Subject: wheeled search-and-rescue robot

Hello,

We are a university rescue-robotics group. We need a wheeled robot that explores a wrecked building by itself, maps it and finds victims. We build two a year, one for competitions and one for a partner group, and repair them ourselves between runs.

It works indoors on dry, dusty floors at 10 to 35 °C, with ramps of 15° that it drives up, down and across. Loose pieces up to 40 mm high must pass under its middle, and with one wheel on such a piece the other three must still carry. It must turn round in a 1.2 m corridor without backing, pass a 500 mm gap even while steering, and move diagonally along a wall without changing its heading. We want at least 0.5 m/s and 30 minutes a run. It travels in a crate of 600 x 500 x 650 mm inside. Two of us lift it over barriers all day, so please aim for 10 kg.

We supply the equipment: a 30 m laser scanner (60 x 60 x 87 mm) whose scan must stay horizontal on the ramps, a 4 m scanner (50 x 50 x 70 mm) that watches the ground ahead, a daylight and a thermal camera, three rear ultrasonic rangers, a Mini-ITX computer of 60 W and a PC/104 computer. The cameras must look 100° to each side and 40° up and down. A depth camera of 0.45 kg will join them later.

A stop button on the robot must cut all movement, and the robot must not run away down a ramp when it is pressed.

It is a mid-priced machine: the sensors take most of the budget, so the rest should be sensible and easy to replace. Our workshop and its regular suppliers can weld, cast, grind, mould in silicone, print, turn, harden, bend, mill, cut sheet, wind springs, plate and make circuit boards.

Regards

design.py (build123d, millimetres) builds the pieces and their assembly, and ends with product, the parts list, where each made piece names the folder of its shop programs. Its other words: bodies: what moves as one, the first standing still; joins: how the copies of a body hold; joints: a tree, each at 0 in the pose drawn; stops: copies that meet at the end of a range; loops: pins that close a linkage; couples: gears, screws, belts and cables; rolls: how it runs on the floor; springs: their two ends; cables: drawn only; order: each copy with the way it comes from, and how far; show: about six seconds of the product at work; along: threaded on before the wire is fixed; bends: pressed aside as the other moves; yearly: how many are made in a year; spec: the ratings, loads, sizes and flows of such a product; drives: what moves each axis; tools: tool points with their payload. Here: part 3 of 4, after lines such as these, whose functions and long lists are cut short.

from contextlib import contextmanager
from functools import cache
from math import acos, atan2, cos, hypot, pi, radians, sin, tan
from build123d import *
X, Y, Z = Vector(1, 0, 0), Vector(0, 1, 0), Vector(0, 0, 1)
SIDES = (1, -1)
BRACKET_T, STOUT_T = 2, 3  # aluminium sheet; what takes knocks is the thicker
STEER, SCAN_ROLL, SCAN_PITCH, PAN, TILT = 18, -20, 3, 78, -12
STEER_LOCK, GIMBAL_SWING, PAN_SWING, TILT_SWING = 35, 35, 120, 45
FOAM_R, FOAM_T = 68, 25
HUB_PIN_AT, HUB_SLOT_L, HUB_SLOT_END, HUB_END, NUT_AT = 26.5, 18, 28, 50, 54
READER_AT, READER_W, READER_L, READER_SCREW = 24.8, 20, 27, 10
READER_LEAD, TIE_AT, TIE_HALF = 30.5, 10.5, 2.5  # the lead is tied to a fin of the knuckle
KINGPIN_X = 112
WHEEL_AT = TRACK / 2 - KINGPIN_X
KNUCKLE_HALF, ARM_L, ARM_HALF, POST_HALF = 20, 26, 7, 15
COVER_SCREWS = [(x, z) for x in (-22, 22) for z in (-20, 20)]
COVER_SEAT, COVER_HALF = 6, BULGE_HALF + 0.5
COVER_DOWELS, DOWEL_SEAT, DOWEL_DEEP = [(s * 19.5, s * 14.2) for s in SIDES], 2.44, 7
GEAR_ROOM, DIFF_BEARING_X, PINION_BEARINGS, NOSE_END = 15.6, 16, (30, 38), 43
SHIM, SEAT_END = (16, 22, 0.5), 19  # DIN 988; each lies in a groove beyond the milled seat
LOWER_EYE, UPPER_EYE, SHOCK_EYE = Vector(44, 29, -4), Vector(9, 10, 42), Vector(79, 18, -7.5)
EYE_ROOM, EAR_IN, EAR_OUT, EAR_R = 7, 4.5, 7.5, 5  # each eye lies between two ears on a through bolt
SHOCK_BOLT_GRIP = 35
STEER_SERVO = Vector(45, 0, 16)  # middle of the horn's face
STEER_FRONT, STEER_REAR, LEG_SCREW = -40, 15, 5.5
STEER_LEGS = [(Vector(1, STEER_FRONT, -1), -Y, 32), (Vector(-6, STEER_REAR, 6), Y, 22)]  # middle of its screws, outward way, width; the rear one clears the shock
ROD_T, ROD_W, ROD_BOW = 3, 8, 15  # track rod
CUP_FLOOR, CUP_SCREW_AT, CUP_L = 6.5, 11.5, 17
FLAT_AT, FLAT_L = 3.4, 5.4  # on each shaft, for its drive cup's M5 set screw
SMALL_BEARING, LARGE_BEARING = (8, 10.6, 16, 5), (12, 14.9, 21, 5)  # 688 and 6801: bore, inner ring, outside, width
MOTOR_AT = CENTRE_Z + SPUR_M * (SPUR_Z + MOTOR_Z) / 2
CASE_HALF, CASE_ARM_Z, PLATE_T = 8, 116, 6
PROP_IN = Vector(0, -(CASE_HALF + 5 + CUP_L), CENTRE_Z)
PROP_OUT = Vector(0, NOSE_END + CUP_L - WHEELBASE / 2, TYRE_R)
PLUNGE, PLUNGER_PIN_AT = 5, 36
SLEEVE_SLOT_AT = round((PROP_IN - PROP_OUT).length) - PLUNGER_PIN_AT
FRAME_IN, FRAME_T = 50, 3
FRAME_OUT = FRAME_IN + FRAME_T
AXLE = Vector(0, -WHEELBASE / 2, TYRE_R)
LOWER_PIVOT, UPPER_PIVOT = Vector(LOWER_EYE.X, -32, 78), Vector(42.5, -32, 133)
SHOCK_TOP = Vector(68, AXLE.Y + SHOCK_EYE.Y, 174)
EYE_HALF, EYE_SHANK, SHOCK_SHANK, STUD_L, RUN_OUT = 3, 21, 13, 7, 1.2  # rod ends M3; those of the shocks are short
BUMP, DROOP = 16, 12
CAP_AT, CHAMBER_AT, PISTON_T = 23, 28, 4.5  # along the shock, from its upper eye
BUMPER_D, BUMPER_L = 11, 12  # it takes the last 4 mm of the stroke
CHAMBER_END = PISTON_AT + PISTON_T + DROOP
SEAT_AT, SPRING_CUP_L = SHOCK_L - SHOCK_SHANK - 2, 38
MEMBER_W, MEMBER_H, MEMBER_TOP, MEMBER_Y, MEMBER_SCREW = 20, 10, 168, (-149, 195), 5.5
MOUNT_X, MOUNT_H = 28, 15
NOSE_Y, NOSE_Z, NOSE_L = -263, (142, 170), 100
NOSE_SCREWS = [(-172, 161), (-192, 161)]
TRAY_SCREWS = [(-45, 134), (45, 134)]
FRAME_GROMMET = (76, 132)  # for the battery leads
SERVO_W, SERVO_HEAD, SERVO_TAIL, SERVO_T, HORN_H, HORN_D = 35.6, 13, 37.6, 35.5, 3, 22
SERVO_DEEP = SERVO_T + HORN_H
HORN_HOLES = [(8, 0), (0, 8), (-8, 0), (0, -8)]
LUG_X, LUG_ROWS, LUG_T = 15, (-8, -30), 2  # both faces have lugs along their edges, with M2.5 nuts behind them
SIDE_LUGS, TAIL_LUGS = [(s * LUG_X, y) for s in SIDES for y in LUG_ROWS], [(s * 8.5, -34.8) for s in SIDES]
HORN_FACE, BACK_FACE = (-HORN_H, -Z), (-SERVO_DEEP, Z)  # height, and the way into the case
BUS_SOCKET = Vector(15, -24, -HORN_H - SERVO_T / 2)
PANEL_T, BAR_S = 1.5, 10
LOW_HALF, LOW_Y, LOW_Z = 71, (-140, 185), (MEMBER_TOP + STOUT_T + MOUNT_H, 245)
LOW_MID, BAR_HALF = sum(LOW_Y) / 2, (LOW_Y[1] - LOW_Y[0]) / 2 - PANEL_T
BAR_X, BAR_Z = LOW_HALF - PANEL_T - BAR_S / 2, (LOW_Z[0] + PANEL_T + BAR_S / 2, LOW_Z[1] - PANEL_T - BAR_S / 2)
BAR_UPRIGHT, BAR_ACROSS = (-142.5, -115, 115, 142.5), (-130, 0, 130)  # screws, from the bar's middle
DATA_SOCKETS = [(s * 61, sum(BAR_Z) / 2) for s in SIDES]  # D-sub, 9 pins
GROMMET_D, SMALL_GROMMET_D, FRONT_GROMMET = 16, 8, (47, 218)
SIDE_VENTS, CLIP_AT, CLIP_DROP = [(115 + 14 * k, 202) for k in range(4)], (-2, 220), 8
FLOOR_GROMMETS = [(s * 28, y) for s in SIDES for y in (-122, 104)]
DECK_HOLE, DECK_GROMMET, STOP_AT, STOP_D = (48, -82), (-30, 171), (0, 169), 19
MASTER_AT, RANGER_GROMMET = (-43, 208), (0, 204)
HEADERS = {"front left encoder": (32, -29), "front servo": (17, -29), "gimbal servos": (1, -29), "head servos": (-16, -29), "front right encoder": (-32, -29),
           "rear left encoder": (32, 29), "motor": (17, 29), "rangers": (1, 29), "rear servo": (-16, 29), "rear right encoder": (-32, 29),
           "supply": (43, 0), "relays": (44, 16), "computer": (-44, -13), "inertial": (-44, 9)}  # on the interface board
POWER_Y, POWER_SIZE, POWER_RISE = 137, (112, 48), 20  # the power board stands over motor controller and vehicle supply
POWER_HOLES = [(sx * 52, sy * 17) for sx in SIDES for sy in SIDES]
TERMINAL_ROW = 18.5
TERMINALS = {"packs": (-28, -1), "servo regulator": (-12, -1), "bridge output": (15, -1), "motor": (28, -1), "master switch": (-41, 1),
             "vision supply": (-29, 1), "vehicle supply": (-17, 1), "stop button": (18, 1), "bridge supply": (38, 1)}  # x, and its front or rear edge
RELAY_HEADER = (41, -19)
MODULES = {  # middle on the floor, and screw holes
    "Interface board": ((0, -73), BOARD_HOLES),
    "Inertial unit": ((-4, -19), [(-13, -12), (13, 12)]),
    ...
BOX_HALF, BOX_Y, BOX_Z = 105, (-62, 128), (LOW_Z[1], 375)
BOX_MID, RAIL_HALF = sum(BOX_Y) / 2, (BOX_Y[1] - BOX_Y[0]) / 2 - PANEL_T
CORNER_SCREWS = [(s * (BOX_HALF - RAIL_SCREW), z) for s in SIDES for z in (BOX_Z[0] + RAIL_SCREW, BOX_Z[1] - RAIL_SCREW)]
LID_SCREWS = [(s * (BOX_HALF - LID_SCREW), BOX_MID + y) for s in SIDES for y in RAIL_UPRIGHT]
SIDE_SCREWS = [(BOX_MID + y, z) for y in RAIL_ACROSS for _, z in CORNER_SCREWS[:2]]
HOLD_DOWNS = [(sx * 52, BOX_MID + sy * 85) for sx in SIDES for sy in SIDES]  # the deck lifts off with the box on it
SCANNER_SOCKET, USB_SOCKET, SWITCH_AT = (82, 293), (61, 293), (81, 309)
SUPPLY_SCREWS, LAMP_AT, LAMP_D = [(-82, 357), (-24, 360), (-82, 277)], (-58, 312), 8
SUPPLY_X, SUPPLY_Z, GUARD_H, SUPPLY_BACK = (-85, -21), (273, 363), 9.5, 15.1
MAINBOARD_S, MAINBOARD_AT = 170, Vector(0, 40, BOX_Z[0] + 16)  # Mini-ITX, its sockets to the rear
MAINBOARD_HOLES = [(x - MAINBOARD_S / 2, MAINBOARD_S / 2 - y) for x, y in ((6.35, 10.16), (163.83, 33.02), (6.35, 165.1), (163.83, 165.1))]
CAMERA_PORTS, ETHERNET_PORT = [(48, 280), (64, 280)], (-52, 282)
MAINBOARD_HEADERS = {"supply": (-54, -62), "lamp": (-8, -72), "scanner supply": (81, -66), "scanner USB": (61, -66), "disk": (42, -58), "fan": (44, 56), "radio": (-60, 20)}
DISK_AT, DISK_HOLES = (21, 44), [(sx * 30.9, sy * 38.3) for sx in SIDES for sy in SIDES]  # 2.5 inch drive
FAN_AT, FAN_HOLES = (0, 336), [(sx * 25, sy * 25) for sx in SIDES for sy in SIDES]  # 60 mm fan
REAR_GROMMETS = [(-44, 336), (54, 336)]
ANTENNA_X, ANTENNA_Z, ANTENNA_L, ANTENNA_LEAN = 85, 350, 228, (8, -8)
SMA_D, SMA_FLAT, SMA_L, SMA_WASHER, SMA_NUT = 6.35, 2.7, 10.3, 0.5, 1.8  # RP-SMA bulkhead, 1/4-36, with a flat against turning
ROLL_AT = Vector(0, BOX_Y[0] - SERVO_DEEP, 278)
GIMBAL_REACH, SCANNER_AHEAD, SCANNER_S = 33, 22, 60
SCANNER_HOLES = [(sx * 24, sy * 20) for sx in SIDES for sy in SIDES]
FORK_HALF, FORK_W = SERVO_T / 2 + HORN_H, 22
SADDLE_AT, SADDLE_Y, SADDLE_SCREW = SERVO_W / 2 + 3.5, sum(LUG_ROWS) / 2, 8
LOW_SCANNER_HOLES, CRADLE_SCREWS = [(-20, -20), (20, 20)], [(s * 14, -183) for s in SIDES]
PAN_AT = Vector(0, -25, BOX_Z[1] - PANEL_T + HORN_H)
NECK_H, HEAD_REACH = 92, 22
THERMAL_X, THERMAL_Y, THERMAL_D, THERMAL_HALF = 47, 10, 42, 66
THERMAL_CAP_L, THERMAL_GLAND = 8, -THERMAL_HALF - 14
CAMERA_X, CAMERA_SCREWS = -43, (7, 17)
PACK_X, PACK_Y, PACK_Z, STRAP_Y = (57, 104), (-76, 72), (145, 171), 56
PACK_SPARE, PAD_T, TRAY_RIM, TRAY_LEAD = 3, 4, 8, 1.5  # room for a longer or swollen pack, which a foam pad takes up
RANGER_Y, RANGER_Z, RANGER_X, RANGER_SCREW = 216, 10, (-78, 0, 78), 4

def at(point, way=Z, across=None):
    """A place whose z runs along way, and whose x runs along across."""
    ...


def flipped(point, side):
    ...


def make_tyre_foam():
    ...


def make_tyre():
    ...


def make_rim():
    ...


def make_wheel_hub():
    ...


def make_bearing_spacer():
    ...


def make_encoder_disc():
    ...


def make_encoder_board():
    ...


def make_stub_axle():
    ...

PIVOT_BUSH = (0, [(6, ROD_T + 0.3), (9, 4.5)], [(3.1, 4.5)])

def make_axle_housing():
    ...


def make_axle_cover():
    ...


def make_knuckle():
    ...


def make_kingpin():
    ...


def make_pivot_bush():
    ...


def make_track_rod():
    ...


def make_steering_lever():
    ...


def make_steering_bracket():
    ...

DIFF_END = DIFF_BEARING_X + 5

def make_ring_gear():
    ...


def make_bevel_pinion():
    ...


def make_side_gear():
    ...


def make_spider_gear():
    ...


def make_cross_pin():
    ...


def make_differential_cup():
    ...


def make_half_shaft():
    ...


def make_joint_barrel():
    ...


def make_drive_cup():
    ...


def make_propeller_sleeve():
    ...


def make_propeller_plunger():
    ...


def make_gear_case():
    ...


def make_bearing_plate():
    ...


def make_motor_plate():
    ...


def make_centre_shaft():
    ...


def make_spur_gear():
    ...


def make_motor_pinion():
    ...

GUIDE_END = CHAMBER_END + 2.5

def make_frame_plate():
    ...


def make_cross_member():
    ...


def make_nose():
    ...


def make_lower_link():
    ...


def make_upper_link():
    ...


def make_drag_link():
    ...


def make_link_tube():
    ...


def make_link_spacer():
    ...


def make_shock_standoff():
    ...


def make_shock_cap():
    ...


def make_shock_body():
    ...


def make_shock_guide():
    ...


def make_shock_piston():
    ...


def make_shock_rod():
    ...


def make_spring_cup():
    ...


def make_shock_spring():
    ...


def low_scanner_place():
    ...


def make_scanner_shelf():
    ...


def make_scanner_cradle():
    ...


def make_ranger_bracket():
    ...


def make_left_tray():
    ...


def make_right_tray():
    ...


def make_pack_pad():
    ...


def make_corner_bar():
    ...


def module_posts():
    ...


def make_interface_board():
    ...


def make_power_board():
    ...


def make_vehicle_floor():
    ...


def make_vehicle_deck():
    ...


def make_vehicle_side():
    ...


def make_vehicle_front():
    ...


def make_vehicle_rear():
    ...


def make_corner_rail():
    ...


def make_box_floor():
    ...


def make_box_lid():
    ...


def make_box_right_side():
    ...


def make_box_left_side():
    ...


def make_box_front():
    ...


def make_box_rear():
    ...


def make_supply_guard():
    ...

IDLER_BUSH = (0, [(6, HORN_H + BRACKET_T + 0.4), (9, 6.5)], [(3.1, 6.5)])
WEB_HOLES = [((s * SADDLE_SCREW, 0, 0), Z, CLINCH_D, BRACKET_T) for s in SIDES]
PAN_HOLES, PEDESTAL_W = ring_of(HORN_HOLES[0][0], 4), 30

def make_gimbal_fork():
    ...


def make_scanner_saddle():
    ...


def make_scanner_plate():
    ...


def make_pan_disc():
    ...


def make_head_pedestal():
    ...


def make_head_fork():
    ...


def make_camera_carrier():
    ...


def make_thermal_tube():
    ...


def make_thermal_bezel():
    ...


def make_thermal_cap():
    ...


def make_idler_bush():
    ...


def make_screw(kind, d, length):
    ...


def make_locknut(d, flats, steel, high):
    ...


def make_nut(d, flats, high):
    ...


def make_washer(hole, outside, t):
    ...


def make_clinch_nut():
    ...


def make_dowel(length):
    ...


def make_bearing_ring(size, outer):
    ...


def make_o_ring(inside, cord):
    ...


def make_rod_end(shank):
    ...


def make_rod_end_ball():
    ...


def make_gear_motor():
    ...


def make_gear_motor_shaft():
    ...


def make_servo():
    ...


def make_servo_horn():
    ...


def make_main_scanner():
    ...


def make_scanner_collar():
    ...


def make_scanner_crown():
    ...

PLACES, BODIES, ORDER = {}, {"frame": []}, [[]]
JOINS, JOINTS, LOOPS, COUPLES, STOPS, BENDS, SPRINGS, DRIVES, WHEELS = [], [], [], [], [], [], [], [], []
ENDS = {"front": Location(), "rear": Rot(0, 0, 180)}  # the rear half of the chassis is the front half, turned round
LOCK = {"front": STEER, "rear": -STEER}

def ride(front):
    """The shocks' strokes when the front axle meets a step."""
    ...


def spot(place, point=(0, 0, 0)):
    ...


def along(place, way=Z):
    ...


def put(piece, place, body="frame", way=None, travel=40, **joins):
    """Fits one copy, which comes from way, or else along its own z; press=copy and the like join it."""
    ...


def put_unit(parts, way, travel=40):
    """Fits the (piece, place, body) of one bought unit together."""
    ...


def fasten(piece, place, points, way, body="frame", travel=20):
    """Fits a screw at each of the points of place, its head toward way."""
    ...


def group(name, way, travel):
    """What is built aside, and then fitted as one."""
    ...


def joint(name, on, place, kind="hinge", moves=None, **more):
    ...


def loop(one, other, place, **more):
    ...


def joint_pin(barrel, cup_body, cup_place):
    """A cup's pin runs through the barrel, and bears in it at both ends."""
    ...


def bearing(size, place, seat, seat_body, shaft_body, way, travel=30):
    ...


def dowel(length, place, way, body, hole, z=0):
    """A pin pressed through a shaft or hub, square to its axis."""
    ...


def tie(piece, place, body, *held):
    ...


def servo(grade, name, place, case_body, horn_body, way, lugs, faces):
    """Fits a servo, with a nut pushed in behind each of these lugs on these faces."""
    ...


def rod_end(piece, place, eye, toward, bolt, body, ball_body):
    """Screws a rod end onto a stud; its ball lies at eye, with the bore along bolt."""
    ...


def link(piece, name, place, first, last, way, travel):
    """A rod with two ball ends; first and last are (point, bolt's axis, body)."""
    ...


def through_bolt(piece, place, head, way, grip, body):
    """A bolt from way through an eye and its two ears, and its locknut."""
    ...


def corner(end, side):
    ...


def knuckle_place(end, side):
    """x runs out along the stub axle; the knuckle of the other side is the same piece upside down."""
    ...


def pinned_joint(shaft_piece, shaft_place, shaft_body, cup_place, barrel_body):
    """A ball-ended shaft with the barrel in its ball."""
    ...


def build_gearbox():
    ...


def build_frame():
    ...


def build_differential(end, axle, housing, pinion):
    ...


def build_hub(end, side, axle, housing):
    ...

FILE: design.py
def build_steering(end, axle):
    name, on, rod = f"{end} steering", f"{end} axle", f"{end} track rod"
    arm = spot(Rot(0, 0, LOCK[end]), Y * -ARM_L)
    knuckles = {s: f"{corner(end, s)} knuckle" for s in SIDES}
    put("Track rod", axle * Pos(-arm - Z * (POST_HALF + ROD_T + 0.15)), rod, -Z)
    for s in SIDES:
        bush = axle * at(X * s * KINGPIN_X - arm - Z * POST_HALF, -Z)
        put("Pivot bush", bush, knuckles[s], travel=15)
        put("Tapping screw 16", bush * Pos(0, 0, PIVOT_BUSH[1][-1][1]), knuckles[s], travel=20)
    case, lever = axle * at(STEER_SERVO, -Z, -X), axle * Pos(STEER_SERVO - Z * ROD_T) * Rot(0, 0, LOCK[end])
    inner, outer = (arm + Vector(x, 0, ARM_HALF + EYE_HALF) for x in (STEER_SERVO.X, KINGPIN_X))
    with group(name, Z, 80):
        servo("Strong", name, case, on, name, Z, SIDE_LUGS, [BACK_FACE])
        put("Steering lever", lever, name, -Z)
        fasten("Cap screw M2x6", lever, HORN_HOLES, -Z, name)
        link("Drag link", f"{end} drag link", axle, (inner, Z, name), (outer, Z, knuckles[1]), -Z, 20)
        fasten("Screw M3x10", axle, [inner - Z * EYE_HALF], -Z, name)
        bracket = axle * Pos(STEER_SERVO + Z * SERVO_DEEP)
        put("Steering bracket", bracket, on, travel=70)
        fasten("Screw M2.5x8", bracket, [(x, y, BRACKET_T) for x, y in SIDE_LUGS], Z, on)
    for leg, out, _ in STEER_LEGS:
        fasten("Tapping screw 9.5", axle, [leg + out * BRACKET_T + X * (STEER_SERVO.X + s * LEG_SCREW) for s in SIDES], out, on)
    fasten("Tapping screw 16", axle, [outer + Z * EYE_HALF], Z, knuckles[1])
    pivots = {s: axle * Pos(Vector(s * KINGPIN_X, 0, -POST_HALF - ROD_T / 2) - arm) for s in SIDES}
    joint(name, on, axle * Pos(STEER_SERVO), range=[-STEER_LOCK - LOCK[end], STEER_LOCK - LOCK[end]], after=ride(0))
    joint(f"{end} drag link", name, axle * at(inner, X), "ball")
    loop(f"{end} drag link", knuckles[1], axle * Pos(outer), type="ball")
    joint(rod, knuckles[1], pivots[1])
    loop(rod, knuckles[-1], pivots[-1])


def cup_screw(cup_place, body):
    put("Set screw M5", cup_place * at((FLAT_AT + 5, 0, CUP_SCREW_AT), X), body, travel=6)


def build_propeller_shaft(end, half):
    line = (PROP_OUT - PROP_IN).normalized()
    sleeve_place, plunger_place = half * at(PROP_IN, line, X.cross(line)), half * at(PROP_OUT, -line, line.cross(X))
    inner_cup, outer_cup = half * at(PROP_IN, Y, -Z), half * at(PROP_OUT, -Y, -Z)
    inner, sleeve, plunger, outer = (f"{end} {part}" for part in ("inner barrel", "sleeve", "plunger", "outer barrel"))
    with group(f"{end} propeller shaft", along(half, Y), 30):
        pinned_joint("Propeller sleeve", sleeve_place, sleeve, inner_cup, inner)
        rod = pinned_joint("Propeller plunger", plunger_place, plunger, outer_cup, outer)
        dowel(10, plunger_place, Y, plunger, rod, PLUNGER_PIN_AT)
        for place, body in ((inner_cup, "centre shaft"), (outer_cup, f"{end} pinion")):
            dowel(16, place, X, body, put("Drive cup", place, body, travel=20))
    cup_screw(outer_cup, f"{end} pinion")
    joint(inner, "centre shaft", half * at(PROP_IN, Z))
    joint(sleeve, inner, half * at(PROP_IN, X))
    joint(plunger, sleeve, sleeve_place * Pos(0, 0, SLEEVE_SLOT_AT), "slide")
    joint(outer, plunger, half * at(PROP_OUT, X))
    joint_pin(outer, f"{end} pinion", outer_cup)
    return inner_cup


def build_shock(end, side, half):
    # filled with the rod out, to 2 mm under the hollow cap: over its stroke the rod takes 350 of the 700 mm3 of air, which rises by 1 bar
    name = f"{corner(end, side)} shock"
    tube, rod = f"{name} body", f"{name} rod"
    top, foot = flipped(SHOCK_TOP, side), AXLE + flipped(SHOCK_EYE, side)
    place = half * at(top, foot - top, Y)
    with group(name, along(place, -Z), 15):
        body = put("Shock body", place, tube)
        put("Shock seal", place * Pos(0, 0, GUIDE_END + 0.95), tube, along(place, -Z), 50)
        guide = put("Shock guide", place, tube, along(place, -Z), 50, press=body)
        with group(rod, along(place, -Z), 75):
            put("Shock rod", place, rod)
            piston = put("Shock piston", place, rod, along(place, -Z), 10)
        put("Cap seal", place * Pos(0, 0, CAP_AT + 0.8), tube, along(place, -Z), 10)
        cap = put("Shock cap", place, tube, along(place, -Z), 15)
        spring = put("Shock spring", place * Pos(0, 0, CAP_AT), rod, travel=75)
        bumper = put("Bump stop", place * Pos(0, 0, SEAT_AT - BUMPER_L), rod, travel=25)
        put("Spring cup", place, rod, travel=55)
        rod_end("Shock end", half, foot, top, Y, rod, f"{end} axle")
        rod_end("Shock end", half, top, foot, X, tube, "frame")
    through_bolt("Cap screw M3x40", half, foot + Y * (EAR_OUT - SHOCK_BOLT_GRIP), -Y, SHOCK_BOLT_GRIP, f"{end} axle")
    put("Shock standoff", half * at((side * FRAME_OUT, top.Y, top.Z), side * X), way=Z)
    fasten("Cap screw M3x30", half, [top + X * side * EYE_HALF], side * X, travel=35)
    fasten("Locknut M3", half, [(side * FRAME_IN, top.Y, top.Z)], -side * X, travel=10)
    joint(tube, "frame", place, "ball")
    joint(name, tube, place * Pos(0, 0, CHAMBER_END), "slide", moves=rod, range=[-BUMP, DROOP])
    loop(rod, f"{end} axle", half * at(foot, Y), type="ball")
    STOPS.extend([{"joint": name, "at": -BUMP, "between": [piston, cap]}, {"joint": name, "at": DROOP, "between": [piston, guide]}])
    BENDS.append([bumper, body])
    SPRINGS.append({"copy": spring, "from": [tube, spot(place, Z * CAP_AT)], "to": [rod, spot(place, Z * SEAT_AT)]})


def build_axle(end):
    half, body = ENDS[end], f"{end} axle"
    axle = half * Pos(AXLE)
    nose = axle * at((0, 0, 0), Y, -Z)
    with group(body, along(half, -Y), 200):
        housing = put("Axle housing", axle, body)
        for z, way in zip(PINION_BEARINGS, (-Y, Y)):
            bearing(688, nose * Pos(0, 0, z), housing, body, f"{end} pinion", along(axle, way), 45)
        pinion = put("Bevel pinion", nose, f"{end} pinion", along(axle, -Y), 70)
        build_differential(end, axle, housing, pinion)
        for s in SIDES:  # picked from 0.3 to 0.7 thick, for no end play and 0.2 of backlash
            put("Shim", axle * at(X * s * DIFF_END, s * X), body, along(axle, -Y))
        for x, z in COVER_DOWELS:
            put("Pin 10", axle * at((x, DOWEL_DEEP - 1.5, z), -Y), body, travel=10, press=housing)
        put("Axle cover", axle, body, along(axle, -Y), 50)  # the gears are packed in lithium EP grease
        fasten("Tapping screw 16", axle, [(x, -COVER_SEAT, z) for x, z in COVER_SCREWS], -Y, body)
        cup = build_propeller_shaft(end, half)
        for s in SIDES:
            for piece, pivot, eye, bolt in (("Lower link", LOWER_PIVOT, LOWER_EYE, s * X), ("Upper link", UPPER_PIVOT, UPPER_EYE, Z)):
                name, pivot, eye = f"{corner(end, s)} {piece.lower()}", flipped(pivot, s), AXLE + flipped(eye, s)
                put("Locknut M3", half * at(eye - bolt * EAR_OUT, -bolt, Y), body, along(half, Y), 15)
                link(piece, name, half, (pivot, bolt, "frame"), (eye, bolt, body), Y, 20)
                fasten("Cap screw M3x20", half, [eye + bolt * EAR_OUT], bolt, body)
                joint(name, "frame", half * at(pivot, eye - pivot), "ball")
                if s > 0 and piece == "Lower link":
                    joint(body, name, half * at(eye, eye - pivot), "ball")
                else:
                    loop(name, body, half * at(eye, bolt), type="ball")
        for s in SIDES:
            build_hub(end, s, axle, housing)
        build_steering(end, axle)
    joint(f"{end} pinion", body, nose * Pos(0, 0, 36))
    cup_screw(cup, "centre shaft")
    put("Link tube", half * at(flipped(LOWER_PIVOT, 0), X), way=-Z)
    for s in SIDES:
        pivot = flipped(LOWER_PIVOT, s)
        fasten("Screw M3x20", half, [(s * FRAME_OUT, pivot.Y, pivot.Z)], s * X, travel=25)
        through_bolt("Cap screw M3x30", half, flipped(UPPER_PIVOT, s) + Z * EAR_OUT, Z, UPPER_PIVOT.Z + EAR_OUT - CASE_ARM_Z, "frame")
        build_shock(end, s, half)


def build_wheel(end, side):
    wheel, stub = f"{corner(end, side)} wheel", knuckle_place(end, side) * at((0, 0, 0), X, Y)
    middle, out = stub * Pos(0, 0, WHEEL_AT), along(stub)
    tread = at(spot(middle), out if out.X > 0 else -out, Z)  # the chevrons point forward on both sides
    with group(wheel, out, 90):
        tyre = put("Tyre", tread, wheel)
        for k in (-1.5, -0.5, 0.5):
            put("Tyre foam", middle * Pos(0, 0, k * FOAM_T), wheel, travel=110)
        put("Rim", middle, wheel, travel=110, glue=tyre)
    put("Wheel nut", stub * Pos(0, 0, NUT_AT), wheel, travel=45)
    WHEELS.append([wheel, tyre])


def facing_front(y):
    """A panel across the robot whose rear face lies at y; its x is the robot's, its y the height."""
    return at(Y * y, -Y, X)


def facing_left(x):
    return at(X * x, X, Y)


def on(points, z):
    return [(x, y, z) for x, y in points]


def build_outriggers():
    seat, top = low_scanner_place(), Pos(0, 0, MEMBER_TOP)
    with group("low scanner", Z, 80):
        put("Scanner cradle", Location())
        put_unit([(piece, seat, "frame") for piece in ("Low scanner", "Low scanner window", "Low scanner cap")], along(seat))
        fasten("Screw M3x8", seat, on(LOW_SCANNER_HOLES, -3), -Z)
        put("Scanner shelf", top)
        fasten("Tapping screw 9.5", top, on(CRADLE_SCREWS, STOUT_T), Z)
    put("Nose", facing_front(NOSE_Y + STOUT_T), travel=110)
    fasten("Rubber mount", top, [(s * MOUNT_X, y, STOUT_T) for s in SIDES for y in MEMBER_Y], Z)
    for s, piece in zip(SIDES, ("Left tray", "Right tray")):
        fasten("Screw M3x6", Location(), [(s * (FRAME_OUT + STOUT_T), y, z) for y, z in NOSE_SCREWS], s * X)
        tray, pack = put(piece, Location(), way=s * X), Pos(s * sum(PACK_X) / 2, 0, 0)
        first, last = (Vector(s * (PACK_X[0] - 1), y, z) for y, z in TRAY_SCREWS)
        put("Screw M3x6", at(first, s * X), travel=20)
        put("Fuse holder", at(last, s * X, -s * Z), travel=60)
        put("Screw M3x8", at(last + X * s * 2, s * X), travel=20)
        put("Pack pad", pack * Pos(0, PACK_Y[1] + PACK_SPARE, PACK_Z[0]), travel=15, glue=tray)
        battery = put_unit([("Battery", pack, "frame"), ("Battery plug", pack, "frame")], s * X, 60)[0]
        tie("Battery strap", pack, "frame", tray, battery)  # closed by hook and loop


def panel_socket(piece, panel_place, middle):
    place = panel_place * Pos(*middle, 0)
    socket = put(piece, place, way=along(place, -Z))
    fasten("Screw M3x6", place, [(0, s * 12.5, PANEL_T) for s in SIDES], Z)
    return socket, place


def grommets(panel_name, place, points):
    for point in points:
        put("Grommet", place * Pos(*point, 0), travel=10, snap=panel_name)


def build_vehicle_box():
    floor, deck = Pos(0, 0, LOW_Z[0]), Pos(0, 0, LOW_Z[1] - PANEL_T)
    front, rear = facing_front(LOW_Y[0] + PANEL_T), facing_front(LOW_Y[1])
    corners = [(s * BAR_X, z) for s in SIDES for z in BAR_Z]
    with group("vehicle box", Z, 80):
        sheet = put("Vehicle floor", floor)
        for point in module_posts():
            put("Standoff 8", floor * Pos(*point, 0), way=-Z, travel=12, press=sheet)
        grommets(sheet, floor, FLOOR_GROMMETS)
        for piece, (middle, holes) in MODULES.items():
            put(piece, floor * Pos(*middle, 8))
            fasten("Screw M3x6", floor * Pos(*middle, 8), [(x, y, 1.6) for x, y in holes if (middle[0] + x, middle[1] + y - POWER_Y) not in POWER_HOLES], Z)
        tier = floor * Pos(0, POWER_Y, 9.6 + POWER_RISE)
        fasten("Pillar", tier, on(POWER_HOLES, -POWER_RISE), Z)
        put("Power board", tier)
        fasten("Screw M3x6", tier, on(POWER_HOLES, 1.6), Z)
        for s in SIDES:
            with group(f"vehicle box side {s:+}", Z, 70):
                put("Vehicle side", facing_left(s * (LOW_HALF - PANEL_T / 2) - PANEL_T / 2))
                clip = at((s * (LOW_HALF - PANEL_T), *CLIP_AT), -s * X, -s * Y)
                fasten("Screw M3x8", clip, [Z * -PANEL_T], -Z)
                put("Cable clip", clip)
                fasten("Locknut M3", clip, [Z * 2], Z)
                for z in BAR_Z:
                    put("Corner bar", Pos(s * BAR_X, LOW_MID, z), way=-s * X)
                    fasten("Screw M3x6", Location(), [(s * LOW_HALF, LOW_MID + y, z) for y in BAR_ACROSS], s * X)
            fasten("Screw M3x6", floor, [(s * BAR_X, LOW_MID + y, 0) for y in BAR_UPRIGHT], -Z)
        with group("vehicle box front", -Y, 30):
            sheet = put("Vehicle front", front)
            put("Small grommet", front * Pos(*FRONT_GROMMET, 0), travel=10, snap=sheet)
            sockets = [panel_socket("Data socket", front, middle) for middle in DATA_SOCKETS]
        fasten("Screw M3x8", front, on(corners, PANEL_T), Z)
        with group("vehicle box rear", Y, 40):
            sheet = put("Vehicle rear", rear)
            grommets(sheet, rear, [RANGER_GROMMET])
            put("Rocker switch", rear * at((*MASTER_AT, 0), -Z, X), snap=sheet)
        fasten("Screw M3x8", rear, on(corners, 0), -Z)
        with group("deck", Z, 40):
            grommets(put("Vehicle deck", deck), deck, [DECK_HOLE, DECK_GROMMET])
            build_box_floor()
            put("Stop button", deck * Pos(*STOP_AT, PANEL_T))
            put("Stop button nut", deck * at((*STOP_AT, 0), -Z))
        fasten("Screw M3x6", deck, [(s * BAR_X, LOW_MID + y, PANEL_T) for s in SIDES for y in BAR_UPRIGHT], Z)
    tongue = floor * Pos(0, 0, PANEL_T)
    with group("rangers", Y, 60):
        put("Ranger bracket", tongue)
        for x in RANGER_X:
            place = tongue * at((x, RANGER_Y, RANGER_Z), Y, -X)
            put("Ranger", place)
            fasten("Screw M3x10", place, [(s * RANGER_SCREW, 0, 1.6) for s in SIDES], Z)
            fasten("Locknut M3", place, [(s * RANGER_SCREW, 0, -BRACKET_T) for s in SIDES], -Z, travel=10)
    for screw, y, z in zip(("Screw M4x6", "Screw M4x8"), MEMBER_Y, (0, BRACKET_T)):
        fasten(screw, tongue, [(s * MOUNT_X, y, z) for s in SIDES], Z)
    put("Data plug", sockets[1][1], travel=10, press=sockets[1][0])  # held by its contact springs


def rail_place(side, top):
    return Pos(side * BOX_HALF, BOX_MID, BOX_Z[top]) * Rot(0, 0, 90 - side * 90) * Rot(180 - top * 180, 0, 0)


ROLLED = Pos(ROLL_AT) * Rot(0, SCAN_ROLL, 0)
PITCHED = ROLLED * Pos(0, -BRACKET_T - GIMBAL_REACH, 0) * Rot(SCAN_PITCH, 0, 0)

SCANNER = PITCHED * Pos(0, -SCANNER_AHEAD, SADDLE_AT + BRACKET_T + ROD_T)
PANNED = Pos(PAN_AT) * Rot(0, 0, PAN)
TILTED = PANNED * Pos(0, 0, NECK_H) * Rot(TILT, 0, 0)
THERMAL = TILTED * at((THERMAL_X, THERMAL_Y, HEAD_REACH + BRACKET_T - THERMAL_D / 2), -Y, X)
CAMERA = TILTED * at((CAMERA_X, 0, HEAD_REACH + BRACKET_T - 16), -Y, X)


def build_box_floor():
    floor = Pos(0, 0, BOX_Z[0])
    with group("vision box floor", Z, 40):
        sheet = put("Box floor", floor)
        for x, y in MAINBOARD_HOLES:
            put("Standoff 16", floor * Pos(x, MAINBOARD_AT.Y + y, 0), way=-Z, travel=20, press=sheet)
        for s in SIDES:
            put("Corner rail", rail_place(s, False), way=Z)
        fasten("Screw M3x6", floor, on(LID_SCREWS, 0), -Z)
    fasten("Screw M3x8", floor, on(HOLD_DOWNS, PANEL_T), Z)
    fasten("Locknut M3", floor, on(HOLD_DOWNS, -PANEL_T), -Z, travel=10)


def build_vision_box():
    lid, board = Pos(0, 0, BOX_Z[1] - PANEL_T), Pos(MAINBOARD_AT)
    front, rear = facing_front(BOX_Y[0] + PANEL_T), facing_front(BOX_Y[1])
    computer = put_unit([(piece, board, "frame") for piece in ("Vision computer", "Cooler", "Graphics card")], Z)[0]
    fasten("Screw M3x6", board, on(MAINBOARD_HOLES, 1.6), Z)
    for s, piece in zip(SIDES, ("Box left side", "Box right side")):
        rows = [[(s * BOX_HALF, y, z) for y, z in SIDE_SCREWS[top::2]] for top in (0, 1)]
        with group(piece.lower(), s * X, 40):
            sheet = put(piece, facing_left(s * (BOX_HALF - PANEL_T / 2) - PANEL_T / 2))
            put("Corner rail", rail_place(s, True), way=-s * X)
            fasten("Screw M3x6", Location(), rows[1], s * X)
            if s > 0:
                put("Rocker switch", at((BOX_HALF, *SWITCH_AT), X, Z), snap=sheet)
        fasten("Screw M3x6", Location(), rows[0], s * X)
    with group("vision box front", (Z - 2 * Y).normalized(), 35):
        put("Box front", front)
        sockets = [panel_socket("Data socket", front, SCANNER_SOCKET), panel_socket("USB socket", front, USB_SOCKET)]
        servo("Strong", "scanner roll", at(ROLL_AT, -Y, Z), "frame", "scanner roll", -Y, SIDE_LUGS, [BACK_FACE])
        fasten("Screw M2.5x8", front, [(-y, ROLL_AT.Z + x, 0) for x, y in SIDE_LUGS], -Z)
        put("Power lamp", front * Pos(*LAMP_AT, PANEL_T))
        put("Power lamp nut", front * at((*LAMP_AT, 0), -Z))
        put("Supply guard", front, way=Y)
        put("Vision supply", front, way=Y)
        fasten("Screw M3x16", front, on(SUPPLY_SCREWS, PANEL_T), Z)
    fasten("Screw M3x8", front, on(CORNER_SCREWS, PANEL_T), Z)
    with group("vision box rear", (Z + 2 * Y).normalized(), 28):
        grommets(put("Box rear", rear), rear, REAR_GROMMETS)
        fan = rear * Pos(*FAN_AT, PANEL_T)
        put_unit([("Fan frame", fan, "frame"), ("Fan rotor", fan, "frame")], -Y)  # the rotor turns in its frame
        fasten("Cap screw M3x25", fan, on(FAN_HOLES, -PANEL_T), -Z, travel=30)
        fasten("Locknut M3", fan, on(FAN_HOLES, 15), Z)
        aerials = [at((s * ANTENNA_X, BOX_Y[1] - PANEL_T, ANTENNA_Z), Y, -X) for s in SIDES]
        for socket in aerials:
            put("Antenna socket", socket, way=-Y)
            put("Antenna washer", socket * Pos(0, 0, PANEL_T))
            put("Antenna nut", socket * Pos(0, 0, PANEL_T + SMA_WASHER))
    fasten("Screw M3x8", rear, on(CORNER_SCREWS, 0), -Z)
    with group("lid", Z, 45):
        put("Box lid", lid)
        servo("Light", "head pan", at(PAN_AT, Z, -Y), "frame", "head pan", -Z, SIDE_LUGS, [HORN_FACE])
        fasten("Screw M2.5x8", lid, [(y, PAN_AT.Y + x, PANEL_T) for x, y in SIDE_LUGS], Z)
        put("Disk", lid * Pos(*DISK_AT, 0), way=-Z)
        fasten("Screw M3x6", lid * Pos(*DISK_AT, 0), on(DISK_HOLES, PANEL_T), Z)
    fasten("Screw M3x6", lid, on(LID_SCREWS, PANEL_T), Z)
    for socket, lean in zip(aerials, ANTENNA_LEAN):
        elbow = socket * Pos(0, 0, SMA_WASHER + SMA_NUT)
        JOINS.append([*put_unit([("Antenna elbow", elbow, "frame"), ("Antenna", Pos(spot(elbow, Z * 15)) * Rot(lean, 0, 0), "frame")], Y), "press"])  # the rod swivels stiffly on its pin
    sockets += [(computer, at((x, BOX_Y[1] - PANEL_T - 6, z), Y, X)) for x, z in CAMERA_PORTS + [ETHERNET_PORT]]
    for piece, (socket, place) in zip(("Data plug", "USB plug", "USB plug", "USB plug", "Ethernet plug"), sockets):
        put(piece, place, travel=10, press=socket)  # held by its contact springs


def clinched(piece, place, body):
    """A bracket with two nuts pressed into the underside of its web."""
    with group(piece.lower(), along(place), 45):
        web = put(piece, place, body)
        for mouth, *_ in WEB_HOLES:
            put("Clinch nut", place * at(mouth, -Z), body, travel=5, press=web)


def hang_fork(place, fork_body, servo_body):
    """Screws a fork to the horn on +x, and lets it run on an idler on -x."""
    fasten("Cap screw M2x6", place, [(FORK_HALF + BRACKET_T, y, z) for y, z in HORN_HOLES], X, fork_body)
    idler = place * at(X * -SERVO_T / 2, -X)
    put("Idler bush", idler, servo_body, travel=10)
    put("Screw M3x12", idler * Pos(0, 0, IDLER_BUSH[1][-1][1]), servo_body, travel=15)


def build_gimbal():
    roll, pitch = "scanner roll", "scanner pitch"
    web = ROLLED * at(Y * -BRACKET_T, Y, X)
    put("Gimbal fork", web, roll, -Y)
    fasten("Cap screw M2x6", web, on(HORN_HOLES, 0), -Z, roll)
    with group("scanner", along(ROLLED, -Y), 40):
        clinched("Scanner saddle", PITCHED * Pos(0, SADDLE_Y, SADDLE_AT), pitch)
        put("Scanner plate", SCANNER * Pos(0, 0, -ROD_T), pitch)
        fasten("Countersunk screw", SCANNER, [(s * SADDLE_SCREW, SADDLE_Y + SCANNER_AHEAD, 0) for s in SIDES], Z, pitch)
        put_unit([(piece, SCANNER, pitch) for piece in ("Main scanner", "Scanner collar", "Scanner crown")], along(SCANNER))
        fasten("Screw M3x8", SCANNER, on(SCANNER_HOLES, -ROD_T), -Z, pitch)
        servo("Strong", pitch, PITCHED * at(X * FORK_HALF, X, -Z), pitch, roll, along(PITCHED, -Z), [(-LUG_X, y) for y in LUG_ROWS], [HORN_FACE, BACK_FACE])
        for s in SIDES:
            fasten("Screw M2.5x8", PITCHED, [(s * (SERVO_T / 2 + BRACKET_T), y, LUG_X) for y in LUG_ROWS], s * X, pitch)
    hang_fork(PITCHED * Rot(-SCAN_PITCH, 0, 0), roll, pitch)
    joint(roll, "frame", at(ROLL_AT, Y), range=[-GIMBAL_SWING - SCAN_ROLL, GIMBAL_SWING - SCAN_ROLL])
    joint(pitch, roll, PITCHED * at(X * SERVO_T / 2, X), range=[-GIMBAL_SWING - SCAN_PITCH, GIMBAL_SWING - SCAN_PITCH])


def build_head():
    pan, tilt, neck = "head pan", "head tilt", PANNED * Pos(0, 0, NECK_H)
    put("Pan disc", PANNED, pan)
    for s in SIDES:
        put("Head pedestal", PANNED * at(Z * 2 * BRACKET_T, -Z, s * X), pan, Z)
    fasten("Cap screw M2x8", PANNED, on(PAN_HOLES, 2 * BRACKET_T), Z, pan)
    servo("Light", tilt, neck * at(X * FORK_HALF, X, Y), pan, tilt, Z, TAIL_LUGS, [HORN_FACE, BACK_FACE])
    for s in SIDES:
        fasten("Screw M2.5x8", neck, [(s * (SERVO_T / 2 + BRACKET_T), x, y) for x, y in TAIL_LUGS], s * X, pan)
    clinched("Head fork", TILTED * Pos(0, 0, HEAD_REACH), tilt)
    hang_fork(TILTED, tilt, pan)
    carrier = TILTED * Pos(0, 0, HEAD_REACH + BRACKET_T)
    with group("cameras", along(TILTED), 60):
        tube = put("Thermal tube", THERMAL, tilt)
        put("Thermal core", THERMAL, tilt, travel=140)
        put("Thermal bezel", THERMAL * Pos(0, 0, THERMAL_HALF), tilt, press=tube)
        put("Thermal cap", THERMAL * at(Z * -THERMAL_HALF, -Z), tilt, press=tube)
        put("Camera carrier", carrier, tilt)
        fasten("Screw M3x10", carrier, [(THERMAL_X, y, STOUT_T) for y in CAMERA_SCREWS], Z, tilt)
        put_unit([(piece, CAMERA, tilt) for piece in ("Daylight camera", "Camera back", "Camera lens")], along(TILTED, -Z))
        fasten("Screw M3x6", carrier, [(CAMERA_X, y, STOUT_T) for y in CAMERA_SCREWS], Z, tilt)
    fasten("Screw M3x8", carrier, [(s * SADDLE_SCREW, 0, STOUT_T) for s in SIDES], Z, tilt)
    joint(pan, "frame", Pos(PAN_AT), range=[-PAN_SWING - PAN, PAN_SWING - PAN])
    joint(tilt, pan, neck * at(X * SERVO_T / 2, X), range=[-TILT_SWING - TILT, TILT_SWING - TILT])


# ---------------------------------------------------------------- cables

CABLES = []
RED, BLACK, GREY = "#7d1a12 plastic", "black rubber", "#9a968e plastic"
MAIN_WIRE, BRANCH_WIRE, SERVO_LEAD = 3.6, 2.8, 3.6  # across: 2.5 mm2, 1.5 mm2, and four cores of 0.34 mm2


def lead(d, finish, *route):
    """A cable along the corners of route, each rounded as widely as it can be; a body's name holds for the corners after it."""
    body, corners = "frame", []
    for item in route:
        if isinstance(item, str):
            body = item
        else:
            corners.append((body, Vector(item)))
    runs = [b[1] - a[1] for a, b in zip(corners, corners[1:])]
    sharp = [0] + [tan(radians(a.get_angle(b)) / 2) + 1e-6 for a, b in zip(runs, runs[1:])] + [0]
    through = [[*corners[0], runs[0].normalized()]]
    for k, (body, point) in enumerate(corners[1:], 1):
        near = range(k - 1, min(k + 1, len(runs)))
        cut = sharp[k] and sharp[k] * min(30, *(runs[j].length / (sharp[j] + sharp[j + 1]) for j in near))
        for j, s in zip(near, (-1, 1)):
            way = runs[j].normalized()
            if (point + way * s * cut - through[-1][1]).length > 0.5:
                through.append([body, point + way * s * cut, way])
    CABLES.append({"d": d, "finish": finish, "through": through})


def terminal(module, x, y, rise):
    """A module's terminal in the vehicle box, and the corner above it."""
    foot = Vector(*MODULES[module][0], LOW_Z[0] + 9.6) + (x, y, 0)
    return [foot, foot + Z * rise]


def header(name, rise):
    return terminal("Interface board", *HEADERS[name], rise)


def twin(d, *route):
    """A plus and a minus wire side by side, as far apart as a terminal's two poles."""
    for s, finish in ((-1, RED), (1, BLACK)):
        lead(d, finish, *[Vector(point) + X * s * 2.5 for point in route])


def power(name, pole=0, out=11.5):
    """A terminal of the power board, or its plus (-1) or minus (1) pole, and the corner in front of it."""
    x, edge = TERMINALS[name]
    mouth = Vector(x + pole * 2.5, POWER_Y + edge * (TERMINAL_ROW + 4.5), LOW_Z[0] + POWER_RISE + 15)
    return [mouth, mouth + Y * edge * out]


def under_power(x, edge, out=19.5):
    """The corner in front of a terminal of the two modules under the power board, and that terminal."""
    return [Vector(x, POWER_Y + edge * (15 + reach), LOW_Z[0] + 15) for reach in (out, 0)]


def through_floor(x, y, above, below):
    return [(x, y, LOW_Z[0] + above), (x, y, LOW_Z[0] - below)]


def bus(servo_place, side, out):
    """A servo's bus socket, and the corner in front of it."""
    return [spot(servo_place, flipped(BUS_SOCKET + X * reach, side)) for reach in (0, out)]


def wire_axles():
    for end, y in zip(ENDS, (-122, 107)):
        axle = ENDS[end] * Pos(AXLE)
        for s in SIDES:
            x, kingpin = spot(axle, X * s * 30).X, axle * Pos(s * KINGPIN_X, 0, 0) * Rot(0, 0, LOCK[end])
            lead(2.5, GREY, *header(f"{corner(end, s)} encoder", 26), (1.3 * x, y, LOW_Z[0] + 35.6), *through_floor(x, y, 10, 30), (1.3 * x, y, 140), f"{end} axle", spot(axle, (s * 40, 86, 18)), spot(axle, (s * 50, 48, 6)),
                 f"{corner(end, s)} knuckle", *[spot(kingpin, (s * u, v, 0)) for u, v in ((-11, 48), (-8, 37), (6, READER_LEAD), (READER_AT, READER_LEAD))])
        lead(SERVO_LEAD, BLACK, *header(f"{end} servo", 32), (spot(axle, X * 20).X, y, LOW_Z[0] + 41.6), *through_floor(spot(axle, X * 26).X, y, 8, 46), f"{end} axle", spot(axle, (20, 10, 58)), spot(axle, (10, -24, 60)),
             *bus(axle * at(STEER_SERVO, -Z, -X), 1, 20)[::-1])


def wire_power():
    (y, z), fuse_y, fuse_z = FRAME_GROMMET, TRAY_SCREWS[1][0] + 21, TRAY_SCREWS[1][1]
    plug_y, plug_z = PACK_Y[1] + 11, PACK_Z[0] + 12
    plus, minus = {}, {}
    for s in SIDES:  # each pack's plus goes through its fuse before it reaches the frame
        lead(MAIN_WIRE, RED, (s * 73, plug_y, plug_z), (s * 73, plug_y, fuse_z), (s * 73, fuse_y, fuse_z))
        plus[s] = [(s * 66, fuse_y, z + 3), (s * 66, y + 2, z + 3), (s * 34, y - 1, z + 3)]
        minus[s] = [(s * 67, plug_y, plug_z), (s * 67, y + 5, z - 2), (s * 29, y - 2, z - 2)]
    lead(MAIN_WIRE, RED, *plus[1], (34, y - 8, 162), (-29, y - 8, 162), *minus[-1][::-1])
    ends = {s: power("packs", s)[::-1] for s in SIDES}
    lead(MAIN_WIRE, RED, *plus[-1], ends[-1][0] - Z * 54, *ends[-1])
    lead(MAIN_WIRE, BLACK, *minus[1], (29, y + 10, 166), ends[1][0] - Z * 62, *ends[1])
    for s, finish in zip(SIDES, (BLACK, RED)):
        tail, (mouth, bend) = Vector(s * 11.75, CASE_HALF + PLATE_T + 88, MOTOR_AT + 1.6), power("motor", s)
        lead(BRANCH_WIRE, finish, tail, tail + (0, 4, 22), bend - Z * 46, bend, mouth)
        tab, (mouth, bend) = Vector(MASTER_AT[0] + s * 3.5, LOW_Y[1] - 13.5, MASTER_AT[1] + 2.4), power("master switch", s)
        lead(MAIN_WIRE, RED, mouth, (tab.X, tab.Y, bend.Z), tab)
        mouth, bend = power("stop button", s, 9 + 2 * s)
        lead(1.6, RED, mouth, bend, (STOP_AT[0] + 6.7, bend.Y, bend.Z))
        mouth = header("supply", 5)[1] + (4.5, s * 2.5, 0)
        lead(BRANCH_WIRE, finish, *terminal("Servo regulator", 16, s * 2.5 - 9, 21 + 3 * s), mouth + X * (11 - 2 * s), mouth)
    for name in ("vehicle supply", "bridge supply", "bridge output"):
        twin(BRANCH_WIRE, *power(name), *under_power(*TERMINALS[name]))
    twin(BRANCH_WIRE, *power("servo regulator", out=30), *terminal("Servo regulator", -16, 8, 25.4)[::-1])
    lead(3, BLACK, *under_power(-19, -1, 12)[::-1], (-19, 98, 214.6), *terminal("Navigation computer", -19, 25, 18)[::-1])


def wire_chassis():
    relays = Vector(RELAY_HEADER[0], POWER_Y + RELAY_HEADER[1], LOW_Z[0] + POWER_RISE + 11.2)
    lead(2.5, GREY, *header("relays", 39), relays + Z * 17.4, relays)
    lead(2, GREY, *header("motor", 41), (38, 98, LOW_Z[0] + 50.6), *under_power(38, -1, 24))
    lead(2, GREY, *header("computer", 33), *terminal("Navigation computer", -34, -32, 33)[::-1])
    lead(2, GREY, *header("inertial", 17), *terminal("Inertial unit", -13, -2, 17)[::-1])
    lead(1.5, GREY, *[p + Y * 5 for p in header("inertial", 13)], *terminal("Magnetometer", -2, -8, 13)[::-1])
    ranger_y, ranger_z = RANGER_Y - 3, LOW_Z[0] + PANEL_T + RANGER_Z + 11
    lead(2, GREY, *header("rangers", 30), (0, 82, 226.6), (0, 108, RANGER_GROMMET[1]), (0, LOW_Y[1] + 8, RANGER_GROMMET[1]), (0, ranger_y - 3, ranger_z))
    for s, (x, z) in zip(SIDES, DATA_SOCKETS):
        lead(2, GREY, (s * 12, ranger_y, ranger_z), (s * (RANGER_X[-1] - 12), ranger_y, ranger_z))
        wall, clip = s * (LOW_HALF - PANEL_T - 2.4), CLIP_AT[1] - CLIP_DROP
        foot, bend = terminal("Navigation computer", s * 44, -27, clip - LOW_Z[0] - 9.6)
        lead(2.5, GREY, (x, LOW_Y[0] + PANEL_T + 10, z), (x, -100, z), (wall, -60, clip), (wall, bend.Y, clip), bend, foot)
    (x, z), seat = DATA_SOCKETS[1], low_scanner_place()
    lead(3.5, BLACK, (x, LOW_Y[0] + PANEL_T - 40, z), (x, LOW_Y[0] - 58, z), *[spot(seat, (u, 16, 22)) for u in (-52, -25)])
    x, z = FRONT_GROMMET
    lead(3, BLACK, *terminal("Navigation computer", 32, -36, 30), (x + 8, -40, 226.6), (x + 8, -90, 226.6), (x, -120, z), (x, LOW_Y[0] - 25, z), *[spot(seat, (u, 16, 22)) for u in (44, 25)])


def port(name, height, shift=0):
    """The corner at that height over a header of the vision computer, and the header."""
    x, y, z = MAINBOARD_AT + (*MAINBOARD_HEADERS[name], 7.6)
    return [(x + shift, y, height), (x + shift, y, z)]


def wire_sensors():
    roll, pitch = at(ROLL_AT, -Y, Z), PITCHED * at(X * FORK_HALF, X, -Z)
    pan, tilt = at(PAN_AT, Z, -Y), PANNED * Pos(0, 0, NECK_H) * at(X * FORK_HALF, X, Y)
    front, rear = BOX_Y[0] + PANEL_T, BOX_Y[1]
    lead(SERVO_LEAD, BLACK, *header("gimbal servos", 32), (*DECK_HOLE, LOW_Z[0] + 41.6), (*DECK_HOLE, ROLL_AT.Z + 33), *bus(roll, 1, 18)[::-1])
    lead(SERVO_LEAD, BLACK, *bus(roll, -1, 13), (48, -118, ROLL_AT.Z - 28), (34, -152, ROLL_AT.Z - 28), "scanner pitch", *bus(pitch, 1, 13)[::-1])
    for (x, z), length, name, wide, high in ((SCANNER_SOCKET, 40, "scanner supply", 96, 10), (USB_SOCKET, 32, "scanner USB", 70, 26)):
        tail = front - length  # each hangs in a loop that is long enough for every roll and pitch
        lead(4, BLACK, (x, tail, z), (x, tail - 48, z), (wide, tail - 48, z + high + 30), (wide - 16, -92, z + high + 30), "scanner pitch",
             spot(SCANNER, (20, 58, high)), spot(SCANNER, (20, SCANNER_S / 2, high)))
        lead(2.5, BLACK, (x, front + 10, z), *port(name, z))
    for place, start, (x, z), u, top in zip((CAMERA, THERMAL), (Vector(0, 6, -62), Z * THERMAL_GLAND), CAMERA_PORTS, (22, 42), (446, 470)):
        lead(3, GREY, "head tilt", spot(place, start), spot(place, start - Z * 42), spot(place, start + (0, -42, -36)), "head pan", spot(PANNED, (u, 30, 36)),
             "frame", (x - 20, rear, top), (x, rear + 52, top - 30), (x, rear + 44, z), (x, rear - PANEL_T + 26, z))
    x, z = REAR_GROMMETS[1]
    lead(SERVO_LEAD, BLACK, "head pan", *bus(tilt, 1, 34), spot(PANNED, (30, 54, 22)), "frame", (x - 20, rear - 30, BOX_Z[1] + 56), (x, rear + 30, BOX_Z[1] + 44),
         (x, rear + 26, z), (x, rear - 30, z), (10, 40, z + 18), *[p + X * 2.5 for p in bus(pan, -1, 26)[::-1]])
    (x, z), (u, v), supply = REAR_GROMMETS[0], DECK_GROMMET, front + SUPPLY_BACK
    switch, low = Vector(BOX_HALF - 17, *SWITCH_AT), LOW_Z[0] + 23.5

    def over_deck(across, back):
        return [(u + across, v + back, 270), (x + across, v + back, z + back), (x + across, rear - 26, z + back)]

    lead(BRANCH_WIRE, RED, *power("vision supply", -1, 9), *over_deck(-2, -2), (-30, 80, 326), (30, switch.Y, 326), switch + (-34, 0, 3.5), switch + Z * 3.5)
    lead(BRANCH_WIRE, BLACK, *power("vision supply", 1, 9), *over_deck(2, -2), (-60, 20, 346), (-60, supply, 346))
    lead(BRANCH_WIRE, RED, switch - Z * 3.5, switch + (-14, 0, -3.5), (70, -14, 316), (-26, -14, 316), (-26, supply, 316))
    lead(SERVO_LEAD, BLACK, *header("head servos", 36), (-36, 70, 232.6), (-36, 104, low), (u + 2, 150, low), (u + 2, v + 2, low), *over_deck(2, 2),
         (-30, 50, z + 18), *[p - X * 2.5 for p in bus(pan, -1, 26)[::-1]])
    x, z = ETHERNET_PORT
    lead(3.5, GREY, *terminal("Navigation computer", -41, 26, low - LOW_Z[0] - 9.6), (-41, 120, low), (u - 6, 156, low), (u - 5, v + 2, low), (u - 2, v + 2, 258), (x, v + 2, z), (x, rear - PANEL_T + 22, z))
    lead(7, BLACK, (-54, supply, 296), *port("supply", 296))
    lead(1.5, RED, (LAMP_AT[0] + 2.5, front + 5.2, LAMP_AT[1]), (-8, front + 5.2, LAMP_AT[1]), *port("lamp", LAMP_AT[1]))
    lead(2.5, RED, (42, DISK_AT[1] - 50, BOX_Z[1] - 5), *port("disk", BOX_Z[1] - 5))
    lead(1.5, RED, (FAN_AT[0] + 30, rear - 9, FAN_AT[1] - 18), (FAN_AT[0] + 44, rear - 9, FAN_AT[1] - 18), *port("fan", FAN_AT[1] - 18))
    for s in SIDES:
        lead(1.8, GREY, (s * ANTENNA_X, rear - PANEL_T - 8, ANTENNA_Z), (s * ANTENNA_X, rear - 42, ANTENNA_Z), *port("radio", ANTENNA_Z - 6, 2 * s))


build_gearbox()
build_frame()
for axle_end in ENDS:
    build_axle(axle_end)
build_outriggers()
build_vehicle_box()
build_vision_box()
build_gimbal()
build_head()
for axle_end in ENDS:
    for wheel_side in SIDES:
        build_wheel(axle_end, wheel_side)
wire_axles()
wire_power()
wire_chassis()
wire_sensors()


def copies(piece, shape):
    return [place * shape for place in PLACES[piece]]


if __name__ == "__main__":
    assembly = Compound(children=[
        *copies("Rim", make_rim()),  # Rim
        *copies("Wheel hub", make_wheel_hub()),  # Wheel hub
        *copies("Encoder disc", make_encoder_disc()),  # Encoder disc
        *copies("Encoder board", make_encoder_board()),  # Encoder board
        *copies("Stub axle", make_stub_axle()),  # Stub axle
        *copies("Bearing spacer", make_bearing_spacer()),  # Bearing spacer
        *copies("Axle housing", make_axle_housing()),  # Axle housing
        *copies("Axle cover", make_axle_cover()),  # Axle cover
        *copies("Knuckle", make_knuckle()),  # Knuckle
        *copies("Kingpin", make_kingpin()),  # Kingpin
        *copies("Pivot bush", make_pivot_bush()),  # Pivot bush
        *copies("Track rod", make_track_rod()),  # Track rod
        *copies("Steering lever", make_steering_lever()),  # Steering lever
        *copies("Steering bracket", make_steering_bracket()),  # Steering bracket
        *copies("Ring gear", make_ring_gear()),  # Ring gear
        *copies("Bevel pinion", make_bevel_pinion()),  # Bevel pinion
        *copies("Side gear", make_side_gear()),  # Side gear
        *copies("Spider gear", make_spider_gear()),  # Spider gear
        *copies("Cross pin", make_cross_pin()),  # Cross pin
        *copies("Differential cup", make_differential_cup()),  # Differential cup
        *copies("Half shaft", make_half_shaft()),  # Half shaft
        *copies("Joint barrel", make_joint_barrel()),  # Joint barrel
        *copies("Drive cup", make_drive_cup()),  # Drive cup
        *copies("Propeller sleeve", make_propeller_sleeve()),  # Propeller sleeve
        *copies("Propeller plunger", make_propeller_plunger()),  # Propeller plunger
        *copies("Gear case", make_gear_case()),  # Gear case
        *copies("Bearing plate", make_bearing_plate()),  # Bearing plate
        *copies("Motor plate", make_motor_plate()),  # Motor plate
        *copies("Centre shaft", make_centre_shaft()),  # Centre shaft
        *copies("Spur gear", make_spur_gear()),  # Spur gear
        *copies("Motor pinion", make_motor_pinion()),  # Motor pinion
        *copies("Frame plate", make_frame_plate()),  # Frame plate
        *copies("Cross member", make_cross_member()),  # Cross member
        *copies("Nose", make_nose()),  # Nose
        *copies("Lower link", make_lower_link()),  # Lower link
        *copies("Upper link", make_upper_link()),  # Upper link
        *copies("Drag link", make_drag_link()),  # Drag link
        *copies("Link tube", make_link_tube()),  # Link tube
        *copies("Link spacer", make_link_spacer()),  # Link spacer
        *copies("Shock standoff", make_shock_standoff()),  # Shock standoff
        *copies("Shock cap", make_shock_cap()),  # Shock cap
        *copies("Shock body", make_shock_body()),  # Shock body
        *copies("Shock guide", make_shock_guide()),  # Shock guide
        *copies("Shock piston", make_shock_piston()),  # Shock piston
        *copies("Shock rod", make_shock_rod()),  # Shock rod
        *copies("Spring cup", make_spring_cup()),  # Spring cup
        *copies("Shock spring", make_shock_spring()),  # Shock spring
        *copies("Tyre foam", make_tyre_foam()),  # Tyre foam
        *copies("Scanner shelf", make_scanner_shelf()),  # Scanner shelf
        *copies("Scanner cradle", make_scanner_cradle()),  # Scanner cradle
        *copies("Ranger bracket", make_ranger_bracket()),  # Ranger bracket
        *copies("Left tray", make_left_tray()),  # Left tray
        *copies("Right tray", make_right_tray()),  # Right tray
        *copies("Pack pad", make_pack_pad()),  # Pack pad
        *copies("Corner bar", make_corner_bar()),  # Corner bar
        *copies("Corner rail", make_corner_rail()),  # Corner rail
        *copies("Vehicle floor", make_vehicle_floor()),  # Vehicle floor
        *copies("Vehicle deck", make_vehicle_deck()),  # Vehicle deck
        *copies("Vehicle side", make_vehicle_side()),  # Vehicle side
        *copies("Vehicle front", make_vehicle_front()),  # Vehicle front
        *copies("Vehicle rear", make_vehicle_rear()),  # Vehicle rear
        *copies("Box floor", make_box_floor()),  # Box floor
        *copies("Box lid", make_box_lid()),  # Box lid
        *copies("Box left side", make_box_left_side()),  # Box left side
        *copies("Box right side", make_box_right_side()),  # Box right side
        *copies("Box front", make_box_front()),  # Box front
        *copies("Box rear", make_box_rear()),  # Box rear
        *copies("Supply guard", make_supply_guard()),  # Supply guard
        *copies("Gimbal fork", make_gimbal_fork()),  # Gimbal fork
        *copies("Scanner plate", make_scanner_plate()),  # Scanner plate
        *copies("Pan disc", make_pan_disc()),  # Pan disc
        *copies("Head pedestal", make_head_pedestal()),  # Head pedestal
        *copies("Camera carrier", make_camera_carrier()),  # Camera carrier
        *copies("Scanner saddle", make_scanner_saddle()),  # Scanner saddle
        *copies("Head fork", make_head_fork()),  # Head fork
        *copies("Thermal tube", make_thermal_tube()),  # Thermal tube
        *copies("Thermal bezel", make_thermal_bezel()),  # Thermal bezel
        *copies("Thermal cap", make_thermal_cap()),  # Thermal cap
        *copies("Idler bush", make_idler_bush()),  # Idler bush
        *copies("Interface board", make_interface_board()),  # Interface board
        *copies("Power board", make_power_board()),  # Power board
        *copies("Gear motor", make_gear_motor()),  # Gear motor
        *copies("Gear motor shaft", make_gear_motor_shaft()),  # Gear motor shaft
        *copies("Strong servo", make_servo()),  # Strong servo
        *copies("Strong servo horn", make_servo_horn()),  # Strong servo horn
        *copies("Light servo", make_servo()),  # Light servo
        *copies("Light servo horn", make_servo_horn()),  # Light servo horn
        *copies("Rod end", make_rod_end(EYE_SHANK)),  # Rod end
        *copies("Rod end ball", make_rod_end_ball()),  # Rod end ball
        *copies("Shock end", make_rod_end(SHOCK_SHANK)),  # Shock end
        *copies("Shock end ball", make_rod_end_ball()),  # Shock end ball
        *copies("Bearing 688 outer", make_bearing_ring(SMALL_BEARING, True)),  # Bearing 688 outer
        *copies("Bearing 688 inner", make_bearing_ring(SMALL_BEARING, False)),  # Bearing 688 inner
        *copies("Bearing 6801 outer", make_bearing_ring(LARGE_BEARING, True)),  # Bearing 6801 outer
        *copies("Bearing 6801 inner", make_bearing_ring(LARGE_BEARING, False)),  # Bearing 6801 inner
        *copies("Shim", make_washer(*SHIM)),  # Shim
        *copies("Shock seal", make_o_ring(4, 1.5)),  # Shock seal
        *copies("Bump stop", make_washer(4.1, BUMPER_D, BUMPER_L)),  # Bump stop
        *copies("Pin 10", make_dowel(10)),  # Pin 10
        *copies("Pin 16", make_dowel(16)),  # Pin 16
        *copies("Pin 20", make_dowel(20)),  # Pin 20
        *copies("Nut M2.5", make_nut(2.5, 5, 2)),  # Nut M2.5
        *copies("Locknut M3", make_locknut(3, 5.5, 2.4, 4)),  # Locknut M3
        *copies("Wheel nut", make_locknut(6, 10, 5.2, 7)),  # Wheel nut
        *copies("Screw M2.5x8", make_screw("ISO7380", 2.5, 8)),  # Screw M2.5x8
        *copies("Screw M2.5x10", make_screw("ISO7380", 2.5, 10)),  # Screw M2.5x10
        *copies("Screw M3x6", make_screw("ISO7380", 3, 6)),  # Screw M3x6
        *copies("Screw M3x8", make_screw("ISO7380", 3, 8)),  # Screw M3x8
        *copies("Screw M3x10", make_screw("ISO7380", 3, 10)),  # Screw M3x10
        *copies("Screw M3x12", make_screw("ISO7380", 3, 12)),  # Screw M3x12
        *copies("Screw M3x16", make_screw("ISO7380", 3, 16)),  # Screw M3x16
        *copies("Screw M3x20", make_screw("ISO7380", 3, 20)),  # Screw M3x20
        *copies("Screw M4x8", make_screw("ISO7380", 4, 8)),  # Screw M4x8
        *copies("Screw M4x6", make_screw("ISO7380", 4, 6)),  # Screw M4x6
        *copies("Cap screw M2x6", make_screw("ISO4762", 2, 6)),  # Cap screw M2x6
        *copies("Cap screw M3x20", make_screw("ISO4762", 3, 20)),  # Cap screw M3x20
        *copies("Cap screw M3x25", make_screw("ISO4762", 3, 25)),  # Cap screw M3x25
        *copies("Cap screw M3x30", make_screw("ISO4762", 3, 30)),  # Cap screw M3x30
        *copies("Cap screw M3x40", make_screw("ISO4762", 3, 40)),  # Cap screw M3x40
        *copies("Tapping screw 9.5", make_screw("TAPPING", 2.9, 9.5)),  # Tapping screw 9.5
        *copies("Tapping screw 13", make_screw("TAPPING", 2.9, 13)),  # Tapping screw 13
        *copies("Tapping screw 16", make_screw("TAPPING", 2.9, 16)),  # Tapping screw 16
        *copies("Tapping screw 19", make_screw("TAPPING", 2.9, 19)),  # Tapping screw 19
        *copies("Small tapping screw", make_screw("TAPPING", 2.2, 6.5)),  # Small tapping screw
        *copies("Clinch nut", make_clinch_nut()),  # Clinch nut
        *copies("Cap seal", make_o_ring(10, 1)),  # Cap seal
        *copies("Countersunk screw", make_screw("ISO10642", 3, 8)),  # Countersunk screw
        *copies("Set screw", make_screw("ISO4026", 3, 4)),  # Set screw
        *copies("Set screw M5", make_screw("ISO4026", 5, 5)),  # Set screw M5
        *copies("Tyre", make_tyre()),  # Tyre
        *copies("Cap screw M2x8", make_screw("ISO4762", 2, 8)),  # Cap screw M2x8
        *copies("Main scanner", make_main_scanner()),  # Main scanner
        *copies("Scanner collar", make_scanner_collar()),  # Scanner collar
        *copies("Scanner crown", make_scanner_crown()),  # Scanner crown
